Laboratories that store, ship and spin liquid reagents and samples need a clear 10 mL screw-cap tube that stands up by itself. It comes sterile, is used once and is thrown away. The user fills it by pipette, reads the level from outside and must be able to draw off the last drops. It will be opened with gloves, often one-handed in a rack that keeps the tube from turning. That rack will be drawn to suit the tube. Some ordinary racks have holes open at the bottom, and an uncapped tube must not fall through them. Users freeze full tubes, send them by air and wipe them with 70% ethanol or bleach. Only materials that leave the sample alone may touch it.

| Item | Target or limit |
|---|---|
| Yearly volume | 5 million |
| Cost, packed and sterile | €0.10 at most |
| Marks | Every 1 mL to 10 mL, within 0.2 mL |
| Air space above 10 mL | 2 mL or more |
| Racks and blocks | For 16 × 100 mm tubes: holes 16.3 to 17.5 mm |
| Largest diameter | 23 mm (rack pitch 24 mm) |
| Height, closed | 120 mm at most |
| Mass, empty and closed | 7 g at most |
| Standing, empty and closed | Stable on a 6° slope |
| Opening | 0.4 N·m and 1.5 turns at most |
| Leak test | 95 kPa inside above outside |
| Spinning in a plain flat-bottomed hole | 3,500 g, with 10 mL at 1.2 g/mL |
| Spinning in an adapter fitted to the tube | 20,000 g, same fill |
| Temperature | Storage at −86 °C; autoclave at 121 °C with the cap loose |
| Sterility assurance level | 10⁻⁶ |

**Design reasoning**

## What sizes the tube

The rack hole fixes the diameter. A hole of 16.3 mm takes a barrel of 16 mm, and I use all of it. A 13 mm tube with similar walls has a bore of about 10.9 mm, so 12 mL (the fill plus its air space) needs a column 129 mm high. That breaks the 120 mm height limit before there is a floor or a cap.

Spinning is the heaviest load. At 3,500 g in a plain hole, 12 g of liquid and 6 g of plastic press on the foot with 0.018 × 9.81 × 3,500 = 620 N. The liquid stands 67 mm above the bottom of the barrel and presses there with 1,200 × 34,335 × 0.067 = 2.8 MPa. By comparison, 95 kPa is a small load on the wall but a real test of the seal.

## Standing up and giving back the last drop

| Base | Result |
|---|---|
| Flat floor | Stands, but the last 0.1 mL spreads into a film 0.8 mm deep |
| Wide foot | Stands well, but does not enter a 16.3 mm hole |
| Cone floor inside an open skirt | Stands, enters the hole, and 0.1 mL lies 4.4 mm deep |

I choose the cone and skirt. The cone has an included angle of 70° and a tip radius of 2 mm. A 40° cone would reach the last drop too, but with the same tip it is 13.9 mm high instead of 7.7 mm and needs a longer skirt.

The skirt's ribs reach 15.0 mm across at the foot. With the empty, closed tube's centre of mass 59 mm up, it tips at atan(7.5/59) = 7°.

The skirt wall is 1.1 mm at the foot, a ring of 46 mm² without the ribs. The 620 N gives 13 MPa there, against a yield of about 30 MPa for polypropylene.

Thirty-two ribs, 0.32 mm proud, let a toothed rack hold the tube for one-handed opening. They stay inside the barrel's diameter.

## A wall that releases from a long core

The barrel is 16.0 mm across under the flange and 15.3 mm just above the skirt, about 0.25° a side. With 0.5° outside it would shrink to 14.4 mm at the foot and stand less well. The bore does get 0.5°, because the plastic shrinks onto a core about 100 mm long.

The wall therefore runs from 1.2 mm at the floor to 0.85 mm under the flange. That suits the load, since liquid pressure is highest at the floor. Hoop stress there is 2.8 × 7.0/1.2 = 16 MPa at 3,500 g.

A flange of 18.2 mm stops an open tube from dropping through a 17.5 mm hole.

## Marks that follow the taper

The bore widens upward, so a millilitre takes 7.5 mm of height at the bottom of the scale and 6.5 mm at the top. Evenly spaced marks between the same end points would be 0.18 mL out at mid-scale, nearly the whole allowance. I place each tick from the volume of the cone and the tapered bore, at heights from 14.6 to 77.3 mm.

The ticks stand 0.05 mm proud with a shallow ramp above them, so they strip from the mould without slides. Printing would add a step for every tube.

## Sealing without a third part

| Seal | Result |
|---|---|
| O-ring or liner | Forgiving, but adds a part, an assembly step and a second material near the sample, five million times a year |
| Rim contact only | Two pieces, but depends wholly on closing torque |
| Plug in the bore, plus a ridge on the rim | Two pieces and two seals |

The cost aim decides for the plug. The mouth flares from 14.5 to 15.1 mm over 3 mm, which guides the plug in and gives it a conical seat. The hollow plug is 0.6 mm thick and 0.2 mm larger than the seat where it seals. With each piece held to 0.05 mm, that is 0.1 to 0.3 mm.

At 0.3 mm the plug's strain is 0.3/14.2 = 2.1%, or about 27 MPa at 1.3 GPa. That is just under yield, so I go no tighter. Internal pressure pushes the plug outward against the seat.

A ridge 0.15 mm high lands on the flat rim as the stop and second seal. The cap's lip then still clears the flange by 0.9 mm, so the lip does not stop it first.

## One and a quarter turns

The thread is right-hand, 17.5 mm across, with two starts at 1.5 mm pitch. The lead is 3 mm, and the 3.75 mm of engagement takes 1.25 turns. A single start at this pitch would take 2.5 turns. A coarser single start would need up to a full turn to catch, where two starts need half.

The helix angle is atan(3/(π × 17)) = 3.2°, well below the friction angle of about 11°, so the cap stays shut. On opening, the plug leaves its seat after 1 mm of rise, or 120°. The tube vents while 2.75 mm of thread still holds the cap.

The cap is 20.6 mm across its lip. Its 44 ribs give gloved fingers a hold: 0.4 N·m at a radius of 10.1 mm is 40 N.

## Materials and moulds

Polypropylene stands the autoclave, ethanol and bleach. Polystyrene is clearer but softens below 121 °C. Electron-beam sterilising after packing calls for a radiation-stable grade. That this grade and the cap's orange colour leave the sample alone isn't shown yet: sterilised pieces need extraction and binding tests.

| Piece | Material | Process | What it asks of the shape |
|---|---|---|---|
| Tube | Medical polypropylene, clear | Injection moulding, many cavities | Gate on the axis at the cone's tip, so that the flow does not push the core aside; flutes open toward the foot; slides for the neck |
| Cap | Medical polypropylene, orange | Injection moulding on an unscrewing core | Ribs along the pull; plug narrowing from its root; gate pip sunk in a dimple |

Five million a year pays for hot-runner tools. The tube's gate pip is 0.15 mm high and clears the bench by 0.9 mm. A swell under the cap's dimple keeps the top 1.3 mm thick at the gate.

No finished parts are bought, only resin, colour and packaging.

## From mould to sterile bag

1. Mould both pieces in a clean room and let them cool.
2. Inspect rim, plug and gates.
3. Hold the tube by its skirt ribs.
4. Screw on the cap to 0.4 N·m.
5. Check cap height and leak-test samples.
6. Bag, box and sterilise.

## Check against the brief

| Target | Verdict |
|---|---|
| 5 million a year | To be tested; moulding suits it, but cavities and cycle time must be proved |
| €0.10 | Not costed; two pieces, one base resin, no liner and no printing serve it |
| Marks within 0.2 mL | Nominal heights are right to 0.01 mL; moulded tubes to be tested |
| Air space 2 mL | Met: about 4 mL |
| Holes 16.3 to 17.5 mm | Met: barrel 16.0 mm at most, flange 18.2 mm |
| Diameter 23 mm | Met: 20.6 mm |
| Height 120 mm | Met: 105.1 mm |
| Mass 7 g | Met: 6.6 cm³ × 0.905 = 6.0 g |
| 6° slope | Met: 7° |
| 1.5 turns | Met: 1.25 |
| 0.4 N·m to open | To be tested; estimated 0.35 straight after closing, 0.22 once relaxed |
| 95 kPa | To be tested; the lift on the cap is only 0.095 × π × 7.4² = 16 N |
| 3,500 g, plain hole | To be tested; 16 MPa of hoop stress in the barrel and 13 MPa in the skirt are well under yield, but the bending at the cone's root is not worked out, and must be before the limit is cut into the cap's mould; if it passes yield, the root must be thickened for this spin too |
| 20,000 g, fitted adapter | Not met as drawn: the estimated stress at the cone's root is above yield; to be tested once that is cured |
| −86 °C | To be tested; polypropylene is brittle when cold, so drop tests are needed |
| 121 °C, cap loose | To be tested; polypropylene melts well above this, but the plug and seat must keep their fit afterwards; a closed tube would deform |
| Sterility 10⁻⁶ | To be tested by dose validation |

The fast spin is the weakest point. The adapter must support barrel, skirt and cone with 0.1 mm of play on the diameter. Even so, I estimate 33 to 37 MPa locally at the cone's root, above yield. The root needs a heavier, rounder section, worked out together with the adapter's play so that the stress at 20,000 g stays below yield; this may cost cooling time and some of the 1 g of mass in hand. The model below doesn't have this new root, and no mould should be ordered until it is drawn. In a plain hole the barrel nears yield at about 6,000 g, so the two ratings must never be confused. The cap's top therefore reads MAX 3500 g, the plain-hole limit, in moulded figures sunk 0.2 mm, which leaves 1.1 mm of plastic under them. Only the adapter may carry the 20,000 g.

Reading the level also stays open, because uninked ticks are faint. Users must try them on filled, moulded tubes; if they fail, the ticks must be made bolder or printed.

I accept two smaller trade-offs. The closed, empty tube is top-heavy and belongs in a rack. The gate must be a hot tip, because a trimmed sprue could leave a stub that reaches the bench.

design.py (build123d, millimetres) builds the pieces and their assembly, and ends with product, the parts list, where each made piece names the folder of its shop programs. Its other words: bodies: what moves as one, the first standing still; joints: a tree, each at 0 in the pose drawn; holds_by: the pair that keeps a setting, or hand, or load; stops: copies that meet at the end of a range; order: each copy with the way it comes from, and how far; show: about six seconds of the product at work; comes_out: pulls right out; tube: a soft hose that may be pinched shut; yearly: how many are made in a year; spec: the ratings, loads, sizes and flows of such a product; lead: screwed in along its way.

FILE: design.py
"""10 mL skirted screw cap tube: two polypropylene mouldings, sealed by a plug in the bore."""
from math import ceil, pi, radians, sin, tan

from build123d import *


draft_angle = 0.5
edge = 0.2
gate_d, pip_h = 0.8, 0.15  # the pip that a gate leaves

# Tube
barrel_d, foot_d = 16, 15.2  # as 16x100 tubes, for rack holes of 16.3 to 17.5
wall = 1.2  # at the floor, where spinning loads it most; the bore's draft thins it to 0.85 at the flange
flange_d, flange_z, flange_h = 18.2, 90.8, 1.6
skirt_h = 9
skirt_wall = 1.1
skirt_ribs, skirt_rib_r = 32, 0.4
floor_z = 10
floor_angle, tip_r = 35, 2  # half angle of the cone floor and radius of its tip
valley_w = 0.5  # between skirt and cone
neck_d, rim_z = 16.5, 103.6
seat_h, seat_w = 3, 0.3  # the mouth flares into a cone seat, which also leads the plug in

# Ticks; their lengths and places round the barrel are in degrees. Their heights follow the drafted bore
nominal_ml = 10
tick_w, tick_h, tick_arc = 0.3, 0.05, 28
dash_arc, dash_gap = 14, 54  # the top line is two dashes
scale_turn = 5

# Thread: right hand, of no standard. Both halves are drawn plain at one diameter, without ridge or play
thread_d, pitch, starts = 17.5, 1.5, 2
turns = 1.25
pilot_h = 1.5  # plain neck above the thread

# Cap
cap_z, cap_h = 93.3, 11.8
lip_d, lip_h = 20.6, 1.4
grip_d, shoulder_r = 20.2, 1.1
ribs, rib_h, rib_r, groove_d = 44, 0.3, 0.3, 0.9
panel_d, panel_depth = 15.8, 0.05
ring_w, ring_depth = 1.2, 0.2
dimple_d, dimple_depth = 3.2, 0.4
plain_rcf = 3500  # the limit in a plain hole, which the cap's top states
mark_size, mark_y, mark_depth = 2.6, 3.4, 0.2  # its two lines lie between dimple and ring
mouth_d = 17.9
plug_h, plug_wall = 3, 0.6
nose_h, nose_w = 0.5, 0.2  # the plug's chamfered end; it seals where that begins
plug_squeeze = 0.2  # on the diameter; plug and seat are each held to 0.05
ridge_w, ridge_h = 0.4, 0.15  # second seal, on the rim

ON_BASE = (Align.CENTER, Align.CENTER, Align.MIN)
lean = tan(radians(draft_angle))
taper = (barrel_d - foot_d) / 2 / flange_z
floor_r = foot_d / 2 + taper * floor_z - wall
floor_slope, floor_sine = tan(radians(floor_angle)), sin(radians(floor_angle))
apex_z = floor_z - floor_r / floor_slope
ball_z = apex_z + tip_r / floor_sine
tip_z = ball_z - tip_r - wall
bore_r = floor_r + lean * (rim_z - seat_h - floor_z)
mouth_r, seat_slope = bore_r + seat_w, seat_w / seat_h
seal_r = mouth_r - seat_slope * (plug_h - nose_h - ridge_h) + plug_squeeze / 2
panel_z = cap_h - panel_depth
pip_z = panel_z - dimple_depth + pip_h
lead = pitch * starts
thread_top = rim_z - pilot_h
thread_bottom = thread_top - turns * lead


def barrel_r(z):
    return foot_d / 2 + taper * z


def level(ml):
    """Height at which the round-tipped cone and the drafted bore hold so many millilitres."""
    cone = pi / 3 * (floor_r**2 * (floor_z - apex_z) - tip_r**3 * (1 - floor_sine) ** 2 / floor_sine)
    return floor_z + ((floor_r**3 + 3 * lean * (1000 * ml - cone) / pi) ** (1 / 3) - floor_r) / lean


def corners(sketch, *points):
    return [sketch.vertices().sort_by_distance(point)[0] for point in points]


def make_tube():
    neck_r, thread_r, flange_top = neck_d / 2, thread_d / 2, flange_z + flange_h
    flank = thread_r - neck_r
    skirt_r = foot_d / 2 - skirt_rib_r
    hollow_r = skirt_r - skirt_wall
    valley_z = apex_z - wall / floor_sine + (hollow_r - valley_w) / floor_slope
    valley = (hollow_r - valley_w, valley_z), (hollow_r - valley_z * lean, valley_z)
    flange = (barrel_d / 2, flange_z), (flange_d / 2, flange_z), (flange_d / 2, flange_top), (neck_r, flange_top)
    ticks = [(ml, 0, tick_arc) for ml in range(1, nominal_ml)]
    ticks += [(nominal_ml, side * (dash_gap + dash_arc) / 2, dash_arc) for side in (-1, 1)]
    with BuildPart() as tube:
        with BuildSketch(Plane.XZ) as section:
            with BuildLine():
                # Round tip of the floor
                under = CenterArc((0, ball_z), tip_r + wall, -90, 90 - floor_angle)
                over = CenterArc((0, ball_z), tip_r, -90, 90 - floor_angle)
                Line(over @ 0, under @ 0)
                # Skirt
                skirt = Polyline(under @ 1, *valley, (hollow_r, 0), (skirt_r, 0), (skirt_r + skirt_h * lean, skirt_h))
                # Barrel and flange
                barrel = Polyline(skirt @ 1, (barrel_r(skirt_h), skirt_h), *flange)
                # Neck with its thread
                neck = Polyline(barrel @ 1, (neck_r, thread_bottom - flank), (thread_r, thread_bottom),
                                (thread_r, thread_top), (neck_r, thread_top + flank), (neck_r, rim_z))
                # Rim, seal seat, bore and cone floor
                Polyline(neck @ 1, (mouth_r, rim_z), (bore_r, rim_z - seat_h), (floor_r, floor_z), over @ 1)
            make_face()
            fillet(corners(section, *flange, *valley), edge)
            fillet(corners(section, (floor_r, floor_z)), tip_r)
        revolve(axis=Axis.Z)
        # Ribs that lock the skirt in a toothed rack
        with PolarLocations(skirt_r, skirt_ribs):
            Cone(skirt_rib_r - skirt_h * lean, skirt_rib_r, skirt_h, align=ON_BASE)
        # Gate pip, clear of the bench
        with Locations((0, 0, tip_z - pip_h)):
            Cylinder(gate_d / 2, 2 * pip_h, align=ON_BASE)
        # A tick for each millilitre, engraved in the mould: it stands proud, with a ramp above it that lets it strip
        for ml, angle, arc in ticks:
            with BuildSketch(Plane.XZ.rotated((0, 0, angle - arc / 2 - 90))):
                with Locations((barrel_r(level(ml)), level(ml))):
                    Polygon((-tick_h, -2 * tick_h), (tick_h, 0), (-tick_h, 2 * tick_w), align=None)
            revolve(axis=Axis.Z, revolution_arc=arc)
    return tube.part


def make_cap():
    ceiling, thread_start = rim_z + ridge_h - cap_z, thread_bottom - cap_z
    plug_z = ceiling - plug_h
    plug_root = (seal_r - plug_wall - plug_h * lean, ceiling), (seal_r + (plug_h - nose_h) * lean, ceiling)
    ridge_r = (mouth_r + neck_d / 2) / 2
    with BuildPart() as cap:
        # Ribbed grip
        with BuildSketch(Plane.XY.offset(lip_h)) as grip:
            Circle(grip_d / 2)
            with PolarLocations((grip_d + groove_d) / 2 - rib_h, ribs):
                Circle(groove_d / 2, mode=Mode.SUBTRACT)
            fillet(grip.vertices(), rib_r)
        extrude(amount=cap_h - lip_h)
        draft(cap.faces().filter_by(GeomType.CYLINDER), Plane.XY.offset(lip_h), draft_angle)
        # Lip
        Cylinder(lip_d / 2, lip_h, align=ON_BASE)
        fillet(cap.edges().group_by(SortBy.LENGTH)[-1].sort_by(Axis.Z)[-1], edge / 2)
        # Rounded shoulder, into which the ribs run out
        with BuildSketch(Plane.XZ):
            with Locations((grip_d / 2 - shoulder_r, cap_h - shoulder_r)):
                Rectangle(2 * shoulder_r, 2 * shoulder_r, align=Align.MIN)
                Circle(shoulder_r, mode=Mode.SUBTRACT)
        revolve(axis=Axis.Z, mode=Mode.SUBTRACT)
        # Top panel with its ring, and the dimple in which the gate pip lies sunk
        with BuildSketch(Plane.XZ):
            with BuildLine():
                ring = ThreePointArc(((panel_d + ring_w) / 2, cap_h), (panel_d / 2, cap_h - ring_depth),
                                     ((panel_d - ring_w) / 2, panel_z))
                dimple = TangentArc((gate_d / 2, panel_z - dimple_depth), (dimple_d / 2, panel_z), tangent=(1, 0))
                Line(ring @ 1, dimple @ 1)
                Polyline(dimple @ 0, (gate_d / 2, pip_z), (0, pip_z), (0, cap_h), ring @ 0)
            make_face()
        revolve(axis=Axis.Z, mode=Mode.SUBTRACT)
        # Spin limit in a plain hole, in sunk figures
        with BuildSketch(Plane.XY.offset(panel_z)):
            for line, y in (("MAX", mark_y), (f"{plain_rcf} g", -mark_y)):
                with Locations((0, y)):
                    Text(line, mark_size, font_style=FontStyle.BOLD)
        extrude(amount=-mark_depth, mode=Mode.SUBTRACT)
        # Inside
        with BuildSketch(Plane.XZ) as inside:
            with BuildLine():
                # A swell under the dimple keeps the top's full thickness at the gate
                swell = TangentArc((0, ceiling - dimple_depth), (dimple_d, ceiling), tangent=(1, 0))
                # Sealing plug: it narrows all the way from its root, so that it draws from the core
                plug = Polyline(swell @ 1, plug_root[0], (seal_r - plug_wall, plug_z), (seal_r - nose_w, plug_z),
                                (seal_r, plug_z + nose_h), plug_root[1], (ridge_r - ridge_w / 2, ceiling))
                # Ridge that lands on the rim
                ridge = ThreePointArc(plug @ 1, (ridge_r, ceiling - ridge_h), (ridge_r + ridge_w / 2, ceiling))
                # Thread and mouth
                Polyline(ridge @ 1, (thread_d / 2, ceiling), (thread_d / 2, thread_start), (mouth_d / 2, 0), (0, 0), swell @ 0)
            make_face()
            fillet(corners(inside, (thread_d / 2, ceiling), plug_root[0]), 2 * edge)
            fillet(corners(inside, plug_root[1]), edge)
        revolve(axis=Axis.Z, mode=Mode.SUBTRACT)
    return cap.part


if __name__ == "__main__":
    assembly = Compound(children=[
        Location((0, 0, 0), (0, 0, scale_turn)) * make_tube(),  # Tube-1
        Location((0, 0, cap_z)) * make_cap(),  # Cap-1
    ])


def thread(male, z):
    """The thread of a piece whose origin lies at height z."""
    return {"male": male, "d": thread_d, "pitch": pitch, "starts": starts,
            "from": [0, 0, thread_bottom - z], "to": [0, 0, thread_top - z]}


open_angle = 360 * turns
plug_out = 360 * plug_squeeze / 2 / seat_slope / lead  # here the tube is vented, with the thread still engaged
on_cap, on_barrel = [0, -grip_d / 2, cap_z + cap_h / 2], [0, -barrel_d / 2, flange_z - 10]
pair = ["Cap-1", "Tube-1"]
weight, cap_weight = 0.06, 0.01  # N, empty
closing, opening = 400, 220  # N mm: set by the hand, and what is left once the plastic has relaxed
plug_drag = 145  # N mm, as the ridge leaves the rim
leak_test = 0.95  # bar

product = {
    "name": "10 mL skirted screw cap tube",
    "yearly": 5000000,
    "pieces": {  # a low-binding, radiation-stable grade, sterilised by electron beam after packing
        "Tube": {"folder": "tube", "material": "PP medical", "finish": "clear", "threads": [thread(True, 0)]},
        "Cap": {"folder": "cap", "material": "PP medical", "finish": "#d63c00 plastic", "threads": [thread(False, cap_z)]},
    },
    "bodies": {"tube": ["Tube-1"], "cap": ["Cap-1"]},
    # Plug, rim and thread hold the cap by friction. At the range's end it is free, and lifts straight off
    "joints": [{"name": "cap", "type": "screw", "on": "tube", "moves": "cap", "at": [0, 0, rim_z], "axis": [0, 0, 1],
                "pitch": lead, "range": [0, open_angle], "comes_out": True, "holds_by": pair}],
    "stops": [{"joint": "cap", "at": 0, "between": pair}],
    "order": [{"put": ["Tube-1"]},
              {"put": ["Cap-1"], "path": [[0, 0, turns * lead], [0, 0, cap_h]], "lead": lead, "at": [0, 0, rim_z]}],
    "show": [{"move": {"cap": open_angle}, "seconds": 3}, {"move": {"cap": 0}, "seconds": 3}],
    "spec": {
        "size": [lip_d, lip_d, cap_z + cap_h],
        "mates": [["Tube-1", "16x100"]],
        "least_rack_pitch": ceil(lip_d + 1),
        "wetted": pair,
        "meets": ["water", "ethanol", "bleach", "autoclave"],  # autoclaved only with the cap loose
        "range_c": [-86, 121],
        "bar": leak_test,
        "rcf": 20000,  # the need, in a fitted adapter; the cone's root doesn't bear it yet
        "rcf_cavity": {"bears_on": ["barrel", "skirt", "cone"], "play_on_d": 0.1, "d": [foot_d, barrel_d], "depth": flange_z,
                       "cone_angle": 2 * floor_angle, "cone_tip_r": tip_r + wall, "cone_tip_z": round(tip_z, 1)},
        "rcf_in_plain_hole": plain_rcf,  # full, on its skirt alone
        "loads": [{"in": "Tube-1", "bar": leak_test}, {"joint": "cap", "newton_metres": closing / 1000}],
        "acts": [
            {"act": "lift", "mate": "bench", "grip": "Tube-1", "at": on_barrel, "by": [],
             "curve": [[0, 0], [1, weight], [50, weight]], "source": "worked"},
            {"act": "screw cap open", "joint": "cap", "from": 0, "to": open_angle, "grip": "Cap-1", "at": on_cap,
             "hold": "Tube-1", "by": [pair], "source": "worked",
             "curve": [[0, opening], [15, plug_drag], [plug_out, 2], [open_angle, 1]]},
            {"act": "cap off the loosened thread", "mate": "tube neck", "grip": "Cap-1", "at": on_cap, "hold": "Tube-1",
             "by": [], "curve": [[0, 0], [1, cap_weight], [cap_h, cap_weight]], "source": "worked"},
            {"act": "screw cap close", "joint": "cap", "from": open_angle, "to": 0, "grip": "Cap-1", "at": on_cap,
             "hold": "Tube-1", "by": [pair], "source": "worked",
             "curve": [[open_angle, 1], [plug_out, 2], [15, plug_drag], [0, closing]]},
            {"act": "tube from hole", "mate": "16x100 hole", "grip": "Cap-1", "at": on_cap, "by": [],
             "curve": [[0, 0], [1, weight], [50, weight]], "source": "worked"},
        ],
    },
}
